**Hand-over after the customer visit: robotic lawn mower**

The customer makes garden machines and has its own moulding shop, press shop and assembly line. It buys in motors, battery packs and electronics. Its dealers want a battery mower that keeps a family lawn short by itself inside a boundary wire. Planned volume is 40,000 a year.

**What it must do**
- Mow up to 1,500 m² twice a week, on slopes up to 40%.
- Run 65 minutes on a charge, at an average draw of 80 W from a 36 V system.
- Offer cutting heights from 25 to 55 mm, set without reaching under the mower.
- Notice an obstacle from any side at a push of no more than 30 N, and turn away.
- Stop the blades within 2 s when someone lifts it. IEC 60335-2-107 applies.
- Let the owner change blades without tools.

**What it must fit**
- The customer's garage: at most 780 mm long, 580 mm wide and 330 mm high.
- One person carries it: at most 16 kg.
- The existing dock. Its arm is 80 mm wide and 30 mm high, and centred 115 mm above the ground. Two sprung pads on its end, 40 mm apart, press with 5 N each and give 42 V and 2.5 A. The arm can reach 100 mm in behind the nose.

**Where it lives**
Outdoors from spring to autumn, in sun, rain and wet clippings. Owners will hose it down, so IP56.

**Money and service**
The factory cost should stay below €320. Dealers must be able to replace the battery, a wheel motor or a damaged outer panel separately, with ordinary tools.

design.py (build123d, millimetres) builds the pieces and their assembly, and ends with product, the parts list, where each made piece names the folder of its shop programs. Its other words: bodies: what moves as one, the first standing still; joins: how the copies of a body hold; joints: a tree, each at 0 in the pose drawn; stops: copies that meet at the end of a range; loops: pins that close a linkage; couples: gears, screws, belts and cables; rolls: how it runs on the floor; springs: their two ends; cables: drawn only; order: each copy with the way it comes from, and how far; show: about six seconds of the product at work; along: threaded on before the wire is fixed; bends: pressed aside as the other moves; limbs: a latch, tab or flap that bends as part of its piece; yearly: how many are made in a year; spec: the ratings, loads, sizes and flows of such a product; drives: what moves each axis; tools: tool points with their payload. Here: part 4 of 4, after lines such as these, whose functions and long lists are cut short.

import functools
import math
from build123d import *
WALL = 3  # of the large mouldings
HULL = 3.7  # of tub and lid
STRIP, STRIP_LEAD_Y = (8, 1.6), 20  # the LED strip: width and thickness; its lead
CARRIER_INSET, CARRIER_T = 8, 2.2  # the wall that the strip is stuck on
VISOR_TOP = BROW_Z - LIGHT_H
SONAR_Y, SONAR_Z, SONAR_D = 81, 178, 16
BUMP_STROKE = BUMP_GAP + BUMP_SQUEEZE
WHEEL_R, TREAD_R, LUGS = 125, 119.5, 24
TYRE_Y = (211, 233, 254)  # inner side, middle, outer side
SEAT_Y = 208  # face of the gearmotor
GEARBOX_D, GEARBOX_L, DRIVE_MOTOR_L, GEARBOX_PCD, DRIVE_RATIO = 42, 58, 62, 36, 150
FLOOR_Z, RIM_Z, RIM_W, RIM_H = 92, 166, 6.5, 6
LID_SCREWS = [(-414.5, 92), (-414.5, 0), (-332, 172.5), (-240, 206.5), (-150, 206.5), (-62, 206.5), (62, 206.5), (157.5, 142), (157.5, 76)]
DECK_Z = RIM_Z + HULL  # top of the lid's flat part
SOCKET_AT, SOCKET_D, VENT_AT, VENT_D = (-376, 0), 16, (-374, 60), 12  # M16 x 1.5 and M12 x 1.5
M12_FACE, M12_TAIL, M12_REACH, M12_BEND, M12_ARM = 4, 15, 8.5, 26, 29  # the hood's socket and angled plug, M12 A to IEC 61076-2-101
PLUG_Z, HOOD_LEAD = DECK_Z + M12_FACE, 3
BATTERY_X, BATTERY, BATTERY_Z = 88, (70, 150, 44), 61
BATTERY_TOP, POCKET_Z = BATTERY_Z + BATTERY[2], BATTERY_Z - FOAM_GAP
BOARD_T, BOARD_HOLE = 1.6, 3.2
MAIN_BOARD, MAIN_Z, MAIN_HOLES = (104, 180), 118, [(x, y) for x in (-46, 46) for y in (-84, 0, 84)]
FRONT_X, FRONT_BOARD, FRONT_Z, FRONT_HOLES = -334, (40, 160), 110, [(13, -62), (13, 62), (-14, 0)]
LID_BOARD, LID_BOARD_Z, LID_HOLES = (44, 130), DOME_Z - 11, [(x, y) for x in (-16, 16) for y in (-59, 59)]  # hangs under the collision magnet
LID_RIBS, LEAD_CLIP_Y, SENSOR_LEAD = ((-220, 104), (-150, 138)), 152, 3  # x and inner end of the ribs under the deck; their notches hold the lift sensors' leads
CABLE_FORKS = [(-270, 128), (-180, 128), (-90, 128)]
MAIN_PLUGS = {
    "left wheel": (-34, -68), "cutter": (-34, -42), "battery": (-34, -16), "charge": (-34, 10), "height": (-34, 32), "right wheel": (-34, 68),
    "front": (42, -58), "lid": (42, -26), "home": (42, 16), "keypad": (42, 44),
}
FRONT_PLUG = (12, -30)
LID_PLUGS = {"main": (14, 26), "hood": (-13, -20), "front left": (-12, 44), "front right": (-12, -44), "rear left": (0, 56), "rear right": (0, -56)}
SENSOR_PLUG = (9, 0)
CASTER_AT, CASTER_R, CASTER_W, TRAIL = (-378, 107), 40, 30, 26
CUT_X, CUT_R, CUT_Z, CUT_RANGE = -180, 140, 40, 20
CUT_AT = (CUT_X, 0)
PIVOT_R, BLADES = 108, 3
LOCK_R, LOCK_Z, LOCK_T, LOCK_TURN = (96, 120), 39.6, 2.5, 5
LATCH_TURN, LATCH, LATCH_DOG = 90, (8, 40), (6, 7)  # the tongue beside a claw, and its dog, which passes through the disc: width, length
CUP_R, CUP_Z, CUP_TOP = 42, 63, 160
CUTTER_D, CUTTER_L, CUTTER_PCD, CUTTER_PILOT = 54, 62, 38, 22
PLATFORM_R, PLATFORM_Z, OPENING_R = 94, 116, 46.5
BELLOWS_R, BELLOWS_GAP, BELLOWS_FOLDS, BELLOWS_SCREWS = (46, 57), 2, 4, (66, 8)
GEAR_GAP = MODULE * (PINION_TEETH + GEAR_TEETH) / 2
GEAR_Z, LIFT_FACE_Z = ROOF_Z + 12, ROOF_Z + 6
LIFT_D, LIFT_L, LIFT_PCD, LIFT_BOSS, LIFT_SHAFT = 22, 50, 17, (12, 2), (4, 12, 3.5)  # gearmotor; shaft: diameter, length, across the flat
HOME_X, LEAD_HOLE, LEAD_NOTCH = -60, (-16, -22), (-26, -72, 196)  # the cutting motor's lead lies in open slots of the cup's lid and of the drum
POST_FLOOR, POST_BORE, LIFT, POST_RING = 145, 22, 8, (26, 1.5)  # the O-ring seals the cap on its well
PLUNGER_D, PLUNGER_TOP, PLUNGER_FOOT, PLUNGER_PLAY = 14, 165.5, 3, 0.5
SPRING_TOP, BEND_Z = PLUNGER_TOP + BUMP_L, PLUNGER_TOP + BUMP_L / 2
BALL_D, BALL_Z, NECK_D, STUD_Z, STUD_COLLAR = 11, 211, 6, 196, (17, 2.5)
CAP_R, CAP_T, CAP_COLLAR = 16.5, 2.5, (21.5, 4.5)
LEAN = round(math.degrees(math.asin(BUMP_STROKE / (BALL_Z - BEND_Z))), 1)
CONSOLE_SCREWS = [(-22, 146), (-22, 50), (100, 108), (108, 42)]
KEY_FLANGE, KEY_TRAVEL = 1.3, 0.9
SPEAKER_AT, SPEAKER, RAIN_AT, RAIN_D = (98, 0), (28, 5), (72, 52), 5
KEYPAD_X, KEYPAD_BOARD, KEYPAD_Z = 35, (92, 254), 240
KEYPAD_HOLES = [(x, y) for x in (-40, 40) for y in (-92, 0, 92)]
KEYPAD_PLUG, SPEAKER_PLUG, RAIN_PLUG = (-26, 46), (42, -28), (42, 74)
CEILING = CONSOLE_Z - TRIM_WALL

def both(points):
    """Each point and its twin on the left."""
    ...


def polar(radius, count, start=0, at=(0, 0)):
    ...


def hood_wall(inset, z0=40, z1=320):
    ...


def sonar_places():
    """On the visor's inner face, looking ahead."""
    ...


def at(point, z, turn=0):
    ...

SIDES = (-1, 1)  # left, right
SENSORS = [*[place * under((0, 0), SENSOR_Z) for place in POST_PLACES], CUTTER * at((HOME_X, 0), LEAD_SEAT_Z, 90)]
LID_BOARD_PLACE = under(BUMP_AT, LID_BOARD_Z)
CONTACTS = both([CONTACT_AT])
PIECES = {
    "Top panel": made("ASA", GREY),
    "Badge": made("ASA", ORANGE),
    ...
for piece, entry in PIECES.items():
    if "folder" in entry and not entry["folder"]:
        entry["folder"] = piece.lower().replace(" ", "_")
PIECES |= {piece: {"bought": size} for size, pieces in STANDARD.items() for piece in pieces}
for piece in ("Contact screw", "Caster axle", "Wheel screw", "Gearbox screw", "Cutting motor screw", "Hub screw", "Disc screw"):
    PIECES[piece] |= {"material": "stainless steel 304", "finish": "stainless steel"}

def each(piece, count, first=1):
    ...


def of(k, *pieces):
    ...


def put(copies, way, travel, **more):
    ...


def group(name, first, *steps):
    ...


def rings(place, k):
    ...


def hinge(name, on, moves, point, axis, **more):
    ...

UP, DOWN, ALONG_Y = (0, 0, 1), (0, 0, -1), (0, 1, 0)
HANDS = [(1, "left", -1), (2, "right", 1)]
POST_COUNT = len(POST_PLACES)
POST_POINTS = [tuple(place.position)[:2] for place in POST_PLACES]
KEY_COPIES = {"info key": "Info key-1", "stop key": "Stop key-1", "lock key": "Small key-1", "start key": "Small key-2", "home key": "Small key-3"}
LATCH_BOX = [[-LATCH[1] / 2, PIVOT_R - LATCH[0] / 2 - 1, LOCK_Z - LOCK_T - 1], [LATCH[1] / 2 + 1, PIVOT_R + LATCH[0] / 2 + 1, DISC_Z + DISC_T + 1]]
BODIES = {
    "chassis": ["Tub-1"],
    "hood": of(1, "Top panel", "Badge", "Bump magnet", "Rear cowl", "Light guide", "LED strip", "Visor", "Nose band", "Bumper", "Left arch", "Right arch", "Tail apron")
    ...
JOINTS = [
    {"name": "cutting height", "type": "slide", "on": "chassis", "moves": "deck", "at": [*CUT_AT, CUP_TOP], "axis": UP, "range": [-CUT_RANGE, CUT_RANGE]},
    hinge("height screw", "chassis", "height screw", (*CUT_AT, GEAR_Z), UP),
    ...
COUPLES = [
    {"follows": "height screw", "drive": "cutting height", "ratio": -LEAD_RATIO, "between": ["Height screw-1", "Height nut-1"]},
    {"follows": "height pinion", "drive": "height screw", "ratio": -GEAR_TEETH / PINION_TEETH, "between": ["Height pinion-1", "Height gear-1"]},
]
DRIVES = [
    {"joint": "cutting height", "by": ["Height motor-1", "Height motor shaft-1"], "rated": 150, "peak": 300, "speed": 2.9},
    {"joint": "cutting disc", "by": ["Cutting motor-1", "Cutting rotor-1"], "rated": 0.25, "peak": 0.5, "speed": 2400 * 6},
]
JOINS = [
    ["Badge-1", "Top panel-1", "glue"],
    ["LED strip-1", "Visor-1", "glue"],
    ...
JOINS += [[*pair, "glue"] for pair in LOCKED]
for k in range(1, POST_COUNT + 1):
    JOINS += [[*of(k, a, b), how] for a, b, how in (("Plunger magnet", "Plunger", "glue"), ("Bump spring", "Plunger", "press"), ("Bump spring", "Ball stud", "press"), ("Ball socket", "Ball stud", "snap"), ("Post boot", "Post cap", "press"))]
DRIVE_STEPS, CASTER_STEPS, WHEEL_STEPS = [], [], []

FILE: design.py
for k, hand, side in HANDS:
    out, into, pair = (0, side, 0), (0, -side, 0), (2 * k - 1, 2 * k)
    swivel = (CASTER_AT[0], side * CASTER_AT[1])
    BODIES[f"{hand} wheel"] = of(k, "Wheel rim", "Tyre", "Wheel cover", "Wheel hub", "Wheel washer", "Wheel screw", "Wheel shaft", "Wheel bearing inner")
    BODIES[f"{hand} rotor"] = of(k, "Wheel rotor")
    BODIES[f"{hand} caster"] = of(k, "Caster fork", "Caster stem", "Stem spacer", "Tower spacer", "Stem washer", "Stem screw", "Caster axle", "Axle nut")
    BODIES[f"{hand} caster"] += [copy for n in pair for copy in of(n, "Swivel bearing inner", "Caster bearing inner", "Axle sleeve")]
    BODIES[f"{hand} caster wheel"] = of(k, "Caster wheel") + each("Caster bearing outer", 2, pair[0])
    JOINTS += [
        hinge(f"{hand} wheel", "chassis", f"{hand} wheel", (0, side * TYRE_Y[1], WHEEL_R), ALONG_Y),
        hinge(f"{hand} rotor", "chassis", f"{hand} rotor", (0, side * (SEAT_Y - GEARBOX_L), WHEEL_R), ALONG_Y),
        hinge(f"{hand} caster", "chassis", f"{hand} caster", (*swivel, FLOOR_Z), UP),
        hinge(f"{hand} caster wheel", f"{hand} caster", f"{hand} caster wheel", (swivel[0] + TRAIL, swivel[1], CASTER_R), ALONG_Y),
    ]
    COUPLES.append({"follows": f"{hand} rotor", "drive": f"{hand} wheel", "ratio": DRIVE_RATIO, "between": of(k, "Wheel rotor", "Wheel shaft"), "unit": True})
    DRIVES.append({"joint": f"{hand} wheel", "by": of(k, "Wheel motor", "Wheel rotor"), "rated": 5, "peak": 11, "speed": 40 * 6})
    JOINS += [[*of(k, a, b), how] for a, b, how in (("Wheel rim", "Wheel hub", "overmould"), ("Tyre", "Wheel rim", "overmould"), ("Wheel cover", "Wheel rim", "snap"), ("Wheel bearing outer", "Motor flange", "press"), ("Shaft seal", "Motor flange", "press"), ("Wheel bearing inner", "Wheel shaft", "glue"))]
    JOINS += [[copy, f"Caster wheel-{k}", "press"] for copy in each("Caster bearing outer", 2, pair[0])]
    JOINS += [[*of(n, "Axle sleeve", "Caster bearing inner"), "press"] for n in pair]
    DRIVE_STEPS += [
        group(
            f"{hand} drive", f"Motor flange-{k}",
            put(f"Shaft seal-{k}", into, 30),
            put(rings("Wheel", k), into, 30),
            put(each("Gearbox seal", 4, 4 * k - 3), into, 20),
            put(of(k, "Wheel gearbox", "Wheel shaft", "Wheel motor", "Wheel rotor"), into, 60),
            put(each("Gearbox screw", 4, 4 * k - 3), out, 30),
            put(f"Motor gasket-{k}", into, 140),
        ),
        put(f"@{hand} drive", out, 150),
        put(each("Flange screw", 4, 4 * k - 3), out, 30),
    ]
    CASTER_STEPS += [
        # Each sleeve is pressed into its bearing on the bench; a hollow punch then presses the outer ring into the wheel
        *[group(f"sleeved bearing {n}", rings("Caster", n), put(f"Axle sleeve-{n}", way, 30)) for n, way in zip(pair, (out, into))],
        group(f"{hand} roller", f"Caster wheel-{k}", *[put(f"@sleeved bearing {n}", way, 30) for n, way in zip(pair, (out, into))]),
        group(f"{hand} caster", f"Caster fork-{k}", put(f"Caster stem-{k}", DOWN, 70), put(f"Stem spacer-{k}", UP, 60), put(f"@{hand} roller", DOWN, 70), put(f"Caster axle-{k}", out, 80), put(f"Axle nut-{k}", into, 30)),
        put(rings("Swivel", pair[0]), DOWN, 20),
        put(f"Tower spacer-{k}", UP, 80),
        put(rings("Swivel", pair[1]), UP, 60),
        put(f"@{hand} caster", DOWN, 70),
        put(f"Stem washer-{k}", UP, 50),
        put(f"Stem screw-{k}", UP, 60),
        put(f"Dust cap-{k}", UP, 60),
    ]
    WHEEL_STEPS += [
        group(f"{hand} wheel", f"Wheel rim-{k}", put(f"Wheel hub-{k}", into, 50), put(f"Tyre-{k}", into, 60)),
        put(f"@{hand} wheel", out, 60),
        put(f"Wheel washer-{k}", out, 20),
        put(f"Wheel screw-{k}", out, 30),
        put(f"Wheel cover-{k}", out, 30),
    ]

ORDER = [
    group("cup lid", "Cup lid-1", put(["Height nut-1", *each("Guide bush", 2)], UP, 30), put("Home magnet-1", UP, 20)),
    group(
        "cup", "Motor cup-1",
        put("Cutting motor seal-1", UP, 110),
        put(of(1, "Cutting motor", "Cutting rotor"), UP, 130),
        put(each("Cutting motor washer", 4), DOWN, 30),
        put(each("Cutting motor screw", 4), DOWN, 30),
        put("@cup lid", UP, 30),
        put(each("Cup screw", 4), UP, 40),
    ),
    group(
        "drum", "Drum-1",
        put(rings("Height", 1), UP, 20),
        put(of(1, "Height motor", "Height motor shaft"), DOWN, 100),
        put(each("Height motor screw", 4), UP, 20),
        put("Height pinion-1", UP, 20),
        put("Sensor board-5", UP, 30),
        put(each("Sensor screw", 2, 9), UP, 40),
    ),
    {"put": ["Tub-1"]},
    put(each("Buffer", 4), DOWN, 30),
    put(each("Buffer washer", 4), DOWN, 20),
    put(each("Buffer screw", 4), DOWN, 30),
    put(each("Guide rod", 2), UP, 60),
    put("@cup", UP, 170),
    put("@drum", UP, 100),
    put(each("Drum screw", 4), UP, 110),
    put("Height screw-1", UP, 80),  # turned into its nut by its flat, before its gear goes on
    put("Height gear-1", UP, 20),
    put("Gear cover-1", UP, 30),
    put(each("Gear cover screw", 4), UP, 40),
    put("Bellows-1", DOWN, 80),
    put("Bellows ring-1", DOWN, 80),
    put(each("Bellows screw", BELLOWS_SCREWS[1]), DOWN, 80),
    put("Blade guard-1", DOWN, 40),
    put(each("Guard screw", 4), DOWN, 40),
    put("Disc hub-1", DOWN, 30),
    put("Hub washer-1", DOWN, 20),
    put("Hub screw-1", DOWN, 20),
    *DRIVE_STEPS,
    *CASTER_STEPS,
    put(each("Contact seal", 2), DOWN, 50),
    put(each("Charging contact", 2), DOWN, 60),
    put(each("Contact screw seal", 2), DOWN, 40),
    put(each("Contact screw", 2), DOWN, 40),
    put(each("Ring terminal", 2), UP, 80),
    put(each("Contact washer", 2), UP, 80),
    put(each("Contact nut", 2), UP, 80),
    group("battery", "Battery-1", put(each("Battery pad", 2), DOWN, 10)),
    put("@battery", UP, 120),
    put("Battery cover-1", UP, 70),
    put(each("Battery screw", 4), UP, 80),
    put("Main board-1", UP, 60),
    put(each("Main board screw", len(MAIN_HOLES)), UP, 70),
    put("Front board-1", UP, 70),
    put(each("Front board screw", len(FRONT_HOLES)), UP, 70),
    group(
        "console", "Console-1",
        put(of(1, "Stop key", "Info key", "Status bar", "Speaker", "Rain sensor") + each("Small key", 3), DOWN, 30),
        put("Key mat-1", DOWN, 20),
        put("Keypad board-1", DOWN, 20),
        put(each("Keypad screw", len(KEYPAD_HOLES)), DOWN, 20),
    ),
    *[group(f"plunger {k}", f"Plunger-{k}", put(f"Plunger magnet-{k}", DOWN, 10), put(f"Bump spring-{k}", UP, 20)) for k in range(1, POST_COUNT + 1)],
    group(
        "lid", "Lid-1",
        put("Console gasket-1", UP, 10),
        put("@console", UP, 20),
        put(each("Console screw", len(both(CONSOLE_SCREWS))), DOWN, 110),
        put(of(1, "Hood socket", "Vent"), UP, 20),
        put(of(1, "Socket nut", "Vent nut"), DOWN, 30),
        put(each("Sensor board", POST_COUNT) + ["Lid board-1"], DOWN, 90),
        put(each("Sensor screw", 2 * POST_COUNT) + each("Lid board screw", len(LID_HOLES)), DOWN, 100),
        *[put(f"@plunger {k}", UP, 40) for k in range(1, POST_COUNT + 1)],
        *[put(each(piece, POST_COUNT), UP, 50) for piece in ("Lift spring", "Post seal", "Post cap")],
        put(each("Cap screw", 2 * POST_COUNT), UP, 30),
        *[put(each(piece, POST_COUNT), UP, 50) for piece in ("Ball stud", "Post boot", "Ball socket")],
    ),
    put("Lid seal-1", UP, 80),
    put("@lid", UP, 110),  # its two leads are plugged in while it is held 250 above the tub
    put(each("Lid screw", len(both(LID_SCREWS))), UP, 30),
    *WHEEL_STEPS,
    group("visor", "Visor-1", put(each("Ultrasonic sensor", 2), (1, 0, 0), 30), put("LED strip-1", UP, 100)),
    group(
        "hood", "Top panel-1",
        put("Badge-1", UP, 20),
        put("Bump magnet-1", DOWN, 130),
        put("Light guide-1", DOWN, 110),
        put("@visor", DOWN, 110),
        put(each("Visor screw", 5), DOWN, 100),
        put("Left arch-1", DOWN, 160),
        put("Right arch-1", DOWN, 160),
        put(each("Arch screw", 4), DOWN, 200),
        put("Rear cowl-1", UP, 110),
        put(each("Arch screw", 4, 5) + each("Seam screw", 2), DOWN, 220),
        put("Tail apron-1", (1, 0, 0), 80),
        put(each("Apron screw", 4), DOWN, 150),
        *[put(f"Tie screw-{k}", (0, -side, 0), 30) for k, _, side in HANDS],
        put("Nose band-1", DOWN, 110),
        put("Bumper-1", DOWN, 120),
        put(each("Bumper screw", 6), DOWN, 130),
    ),
    put("Hood plug-1", UP, 20),  # the hood is held 200 above its place meanwhile
    put("@hood", UP, 220),
    put(each("Hood screw", POST_COUNT), UP, 70),
    group("disc", "Cutting disc-1", put(each("Blade pin", BLADES), UP, 30)),
    put("@disc", DOWN, 30),
    put(each("Disc washer", BLADES), DOWN, 20),
    put(each("Disc screw", BLADES), DOWN, 20),
    put(each("Blade", BLADES), DOWN, 15),
    put("Locking ring-1", DOWN, 15, turn={"at": [*CUT_AT, LOCK_Z], "axis": UP, "angle": -LOCK_TURN}),
]


def lead(d, *way, finish="black rubber"):
    """A cable through (x, y, z), or (x, y, z, direction); a body's name holds for the points after it."""
    body, stations = "chassis", []
    for step in way:
        if isinstance(step, str):
            body = step
        else:
            stations.append((body, Vector(*step[:3]), step[3:]))
    through = []
    for k, (body, point, given) in enumerate(stations):
        heading = Vector(given[0]) if given else (point - stations[k - 1][1]).normalized() + (stations[k + 1][1] - point).normalized()
        through.append([body, [round(v, 1) for v in point], [round(v, 3) for v in heading.normalized()]])
    return {"d": d, "finish": finish, "through": through}


def to_main(name, shift=0):
    """The last stretch of a lead, straight down into its plug on the main board."""
    x, y, z, _ = from_plug(at((BATTERY_X, shift), MAIN_Z), MAIN_PLUGS[name], 5)
    return (x, y, z + 8, DOWN), (x, y, z, DOWN)


def from_plug(place, spot, height):
    """Straight out of a plug on a board."""
    place = place * at(spot, BOARD_T + height)
    return (*place.position, tuple(place.z_axis.direction))


def from_sensor(k):
    return from_plug(SENSORS[k - 1], SENSOR_PLUG, 3)


def to_lid(name):
    """The last stretch of a lead, straight up into its plug on the lid board."""
    x, y, z, _ = from_plug(LID_BOARD_PLACE, LID_PLUGS[name], 5)
    return (x, y, z - 6, UP), (x, y, z, UP)


def to_keypad(spot, shift=0):
    """The last stretch of a lead, level into the mouth of its plug at the keypad board's rear edge."""
    return [(KEYPAD_X + spot[0] + x, spot[1] + shift, KEYPAD_Z + BOARD_T + 2, AHEAD) for x in (9, 2.6)]


def forks(side, z, first=0, shift=0):
    return [(x, side * y + shift, z, AFT) for x, y in CABLE_FORKS[first:]]


def to_hood(turn, *way):
    """From the hood's plug, in a loop that lets the hood be raised by 200 to reach that plug."""
    y, z = polar(2, 1, turn, (SOCKET_AT[1], PLUG_Z + M12_BEND - M12_REACH))[0]
    return lead(HOOD_LEAD, (SOCKET_AT[0] + M12_ARM, y, z, AFT), *way)


AFT, AHEAD = (1, 0, 0), (-1, 0, 0)
MOTOR_END = SEAT_Y - GEARBOX_L - DRIVE_MOTOR_L - 5
SONAR_BACK = sonar_places()[0].position.X + 16
STRIP_BACK = hood_wall(CARRIER_INSET).find_intersection_points(Axis((-600, STRIP_LEAD_Y, VISOR_TOP + 5), AFT))[0][0]
CUP_HOLE = (CUT_X + LEAD_HOLE[0], LEAD_HOLE[1])

# Rails: 36 V, 10 A from the battery through the main board's fuse and main switch; 42 V, 2.5 A from the dock through the contacts, a diode, a shunt and the charge switch;
# 12 V, 2 A and 3.3 V, 0.5 A from the main board's converters; 5 V, 0.7 A on the keypad board.
# The controller holds the main switch on, and lets it go on the keys' hibernate command or with a flat battery. Then nothing is live until the dock wakes the mower.
# Wheel motors (2.2 A peak): one L6235 each. Cutting motor (4 A peak, 14 A braking): gate driver and six MOSFETs behind a supply switch of its own. One 8-core lead each, with the Hall sensors.
# Height motor and its encoder: DRV8871 on 12 V, 6-core lead. Home sensor: 3-core lead to the main board. Wire pickups: front board, 4-core lead.
# Lift sensors (3-core leads), three-axis collision sensor, and through the hood's plug the ultrasonic sensors and the LED strip: lid board, 14-core lead.
# Keys, status bar, speaker, rain sensor and radio: keypad board, 6-core lead.
# Either channel of the stop key, a broken core or the watchdog clears a latch that brakes the three brushless drives and switches off the height drive; only the start key has it set again.
# That latch, or any lifted plunger, also takes the supply off the cutter's bridge and shorts its windings, without the controller: the disc stands in just under 2 s while the motor is cold.
CABLES = [
    lead(5, (BATTERY_X - BATTERY[0] / 2 - 6, 0, BATTERY_TOP - 4.5, AHEAD), (32, 0, BATTERY_TOP - 4.5, AHEAD), (14, -3, 119, UP), (14, -6, 133, UP), (34, -11, 153, AFT), *to_main("battery"), finish="red rubber"),
    *[
        lead(2.4, (x + 17, y, FLOOR_Z + HULL + 2.2, AFT), (-359 - k * 2, y + 8, 100), (-353 - k * 2, 48, 101), (-336 - k * 2, 74 + k * 2, 101), (-298 - k * 2, 104 + k * 2, 102), *forks(1, 102, shift=k * 2), (-48, 92 + k * 3, 104), (-24, 40 + k * 3, 116), (10, 12 + k * 2, 142), (38, 10 + k * 1.3, 150, AFT), *to_main("charge", k * 1.3), finish=colour)
        for (x, y), k, colour in zip(CONTACTS, (1, -1), ("red rubber", "blue rubber"))
    ],
    *[lead(5.5, (0, side * MOTOR_END, WHEEL_R, (0, -side, 0)), (4, side * 62, 136), (18, side * 56, 154), (40, side * 62, 156), *to_main(f"{hand} wheel")) for _, hand, side in HANDS],
    lead(
        5.5, "deck", (CUP_HOLE[0], -12, CUP_Z + WALL + CUTTER_L + 5, UP), (*CUP_HOLE, CUP_TOP - 2, UP), (*CUP_HOLE, CUP_TOP + WALL, UP),
        "chassis", (CUT_X + LEAD_NOTCH[0], -72, 186, (-0.1, -1, -0.3)), (-216, -104, 146), (-206, -124, 119), *forks(-1, 111, 1), (-46, -96, 116), (-20, -46, 134), (12, -38, 154), (36, -41, 153), *to_main("cutter"),
    ),
    lead(3.5, (CUT_X + GEAR_GAP, 0, LIFT_FACE_Z - LIFT_L - 7, DOWN), (CUT_X + GEAR_GAP, 0, 139, DOWN), (CUT_X + GEAR_GAP + 14, 0, 125.5, AFT), (-90, 0, 125.5, AFT), (-20, 22, 136), (36, 31, 150, AFT), *to_main("height")),
    lead(4, from_plug(at((FRONT_X, 0), FRONT_Z), FRONT_PLUG, 5), (-320, -50, 138), (-308, -92, 128), (-292, -122, 108), *forks(-1, 102), (-44, -78, 104), (-14, -30, 124), (24, -28, 164), (102, -52, 156), *to_main("front")),
    lead(SENSOR_LEAD, from_sensor(5), (-238, 24, 222), (-218, 62, 218), (-168, 82, 186), (-110, 56, 156), (-40, 30, 156), (50, 20, 166), (112, 16, 152), *to_main("home")),
    # Only these two join lid and tub; each lies in a loop under the dome
    lead(6.5, *[(x, y, z, DOWN) for x, y, z, _ in to_lid("main")[::-1]], (-54, -54, 178), (-22, -112, 176), (36, -128, 180), (84, -98, 194), (56, -56, 206), (10, -44, 206), (6, 2, 200), (56, 4, 190), (112, -20, 170), *to_main("lid")),
    lead(4.5, *[(KEYPAD_X + KEYPAD_PLUG[0], KEYPAD_PLUG[1], KEYPAD_Z - drop, DOWN) for drop in (5, 18)], (-10, 66, 190), (-22, 112, 178), (32, 134, 178), (84, 120, 188), (76, 84, 202), (38, 66, 194), (58, 34, 180), (112, 42, 162), *to_main("keypad")),
    *[
        lead(SENSOR_LEAD, from_sensor(k), (-290, side * 158, 126), (-268, side * 154, 144), *[(x, side * LEAD_CLIP_Y, RIM_Z - 4.5, AFT) for x in (-238, *[x for x, _ in LID_RIBS], -140)], (-116, side * 136, 161), (-102, side * 108, 176), (-92, side * 68, 192), *to_lid(f"front {hand}"))
        for k, hand, side in HANDS
    ],
    *[lead(SENSOR_LEAD, from_sensor(k + 2), (106, side * 166, 125), (88, side * 152, 144), (40, side * 150, 160), (-14, side * 148, 190), (-52, side * 112, 208), (-68, side * 72, 200), *to_lid(f"rear {hand}")) for k, hand, side in HANDS],
    lead(4.5, (*SOCKET_AT, DECK_Z - M12_TAIL, DOWN), (-358, 14, 132), (-320, 46, 140), (-262, 86, 148), (-200, 104, 150), (-146, 96, 166), (-108, 62, 182), (-92, 34, 190), *to_lid("hood")),
    *[
        to_hood(
            270 + side * 60, (-312, side * 14, 188), (-288, side * 56, 184), (-300, side * 104, 182), (-340, side * 122, 182),
            "hood", (-384, side * 104, 182), (-414, side * SONAR_Y, SONAR_Z + 1), (SONAR_BACK, side * SONAR_Y, SONAR_Z, AHEAD),
        )
        for side in SIDES
    ],
    to_hood(90, (-318, -4, 202), (-298, -34, 210), (-322, -68, 210), (-370, -68, 204), (-402, -40, 198), "hood", (-414, 2, 199), (-436, STRIP_LEAD_Y, STRIP_BACK.Z, AHEAD), (*STRIP_BACK, AHEAD)),
    *[
        lead(1.1, (SPEAKER_AT[0] + k, -6.4, CEILING - 4, (0, -1, 0)), (96 + k, -20 - k / 2, 245), *to_keypad(SPEAKER_PLUG, -k), finish=colour)
        for k, colour in ((1, "red rubber"), (-1, "black rubber"))
    ],
    lead(1.6, (RAIN_AT[0] + 3.8, RAIN_AT[1], CEILING - 1.8, AFT), (88, 54, 247), (96, 64, 245), *to_keypad(RAIN_PLUG)),
]

product = {
    "name": "Robotic lawn mower",
    "yearly": 40000,
    "pieces": PIECES,
    "bodies": BODIES,
    "joins": JOINS,
    "joints": JOINTS,
    "couples": COUPLES,
    "drives": DRIVES,
    "stops": [
        {"joint": "cutting height", "at": -CUT_RANGE, "between": ["Cup lid-1", "Tub-1"]},
        {"joint": "cutting height", "at": CUT_RANGE, "between": ["Cup lid-1", "Drum-1"]},
        {"joint": "hood lift", "at": 0, "between": ["Plunger-1", "Lid-1"]},
        {"joint": "hood lift", "at": LIFT, "between": ["Plunger-1", "Post cap-1"]},
        *[{"joint": "hood bump", "at": end, "between": pair} for end, pair in ((LEAN, ["Bumper-1", "Buffer-1"]), (-LEAN, ["Tail apron-1", "Buffer-3"]))],
        *[{"joint": name, "at": 0, "between": [copy, "Console-1"]} for name, copy in KEY_COPIES.items()],
    ],
    "springs": [
        *[{"copy": f"Lift spring-{k}", "from": ["chassis", [*p, DECK_Z]], "to": ["plungers", [*p, POST_FLOOR + PLUNGER_FOOT]]} for k, p in enumerate(POST_POINTS, 1)],
        *[{"copy": f"Post boot-{k}", "from": ["chassis", [*p, DECK_Z + CAP_T]], "to": [f"post {k}", [*p, STUD_Z + STUD_COLLAR[1]]]} for k, p in enumerate(POST_POINTS, 1)],
        *[{"copy": f"Bump spring-{k}", "from": ["plungers", [*p, PLUNGER_TOP]], "to": [f"post {k}", [*p, SPRING_TOP]]} for k, p in enumerate(POST_POINTS, 1)],
        {"copy": "Bellows-1", "from": ["chassis", [*CUT_AT, PLATFORM_Z]], "to": ["deck", [*CUT_AT, CUP_Z - BELLOWS_GAP]]},
    ],
    "loops": [{"between": ["hood", f"post {k}"], "at": [*p, BALL_Z], "axis": ALONG_Y} for k, p in enumerate(POST_POINTS[1:], 2)],
    "limbs": [{"name": "ring latch", "of": "Locking ring-1", "box": LATCH_BOX, "at": [CUT_X - LATCH[1] / 2, PIVOT_R, LOCK_Z - LOCK_T / 2], "axis": ALONG_Y, "range": [0, 5.5]}],
    "bends": [["Key mat-1", copy] for copy in KEY_COPIES.values()] + [[copy, "Bumper-1"] for copy in each("Buffer", 2)] + [[copy, "Tail apron-1"] for copy in each("Buffer", 2, 3)],
    "rolls": {"along": [-1, 0, 0], "wheels": [[f"{hand} wheel", f"Tyre-{k}"] for k, hand, _ in HANDS] + [[f"{hand} caster wheel", f"Caster wheel-{k}"] for k, hand, _ in HANDS]},
    "tools": [{"on": "Cutting disc-1", "at": [*CUT_AT, CUT_Z], "payload_kg": 0}],
    "cables": CABLES,
    "order": ORDER,
    "show": [
        {"move": {"cutting height": CUT_RANGE}, "seconds": 0.7},
        {"move": {"cutting height": -10, "cutting disc": 720}, "seconds": 1.2},
        {"move": {"roll": 600, "cutting disc": 3600}, "seconds": 2.4, "steady": True},
        {"move": {"hood bump": LEAN, "roll": 600 + BUMP_STROKE, "cutting disc": 3900}, "seconds": 0.25},
        {"move": {"hood bump": 0, "roll": 300, "cutting disc": 5400, "left caster": 180, "right caster": -180}, "seconds": 1.3},
        {"move": {"stop key": KEY_TRAVEL, "cutting disc": 5580}, "seconds": 0.4},
    ],
    "spec": {"size": [705, 525, 291], "grams": 14100, "volts": 36, "watts": 80, "ip": 56, "run_hours": 1.08},
}
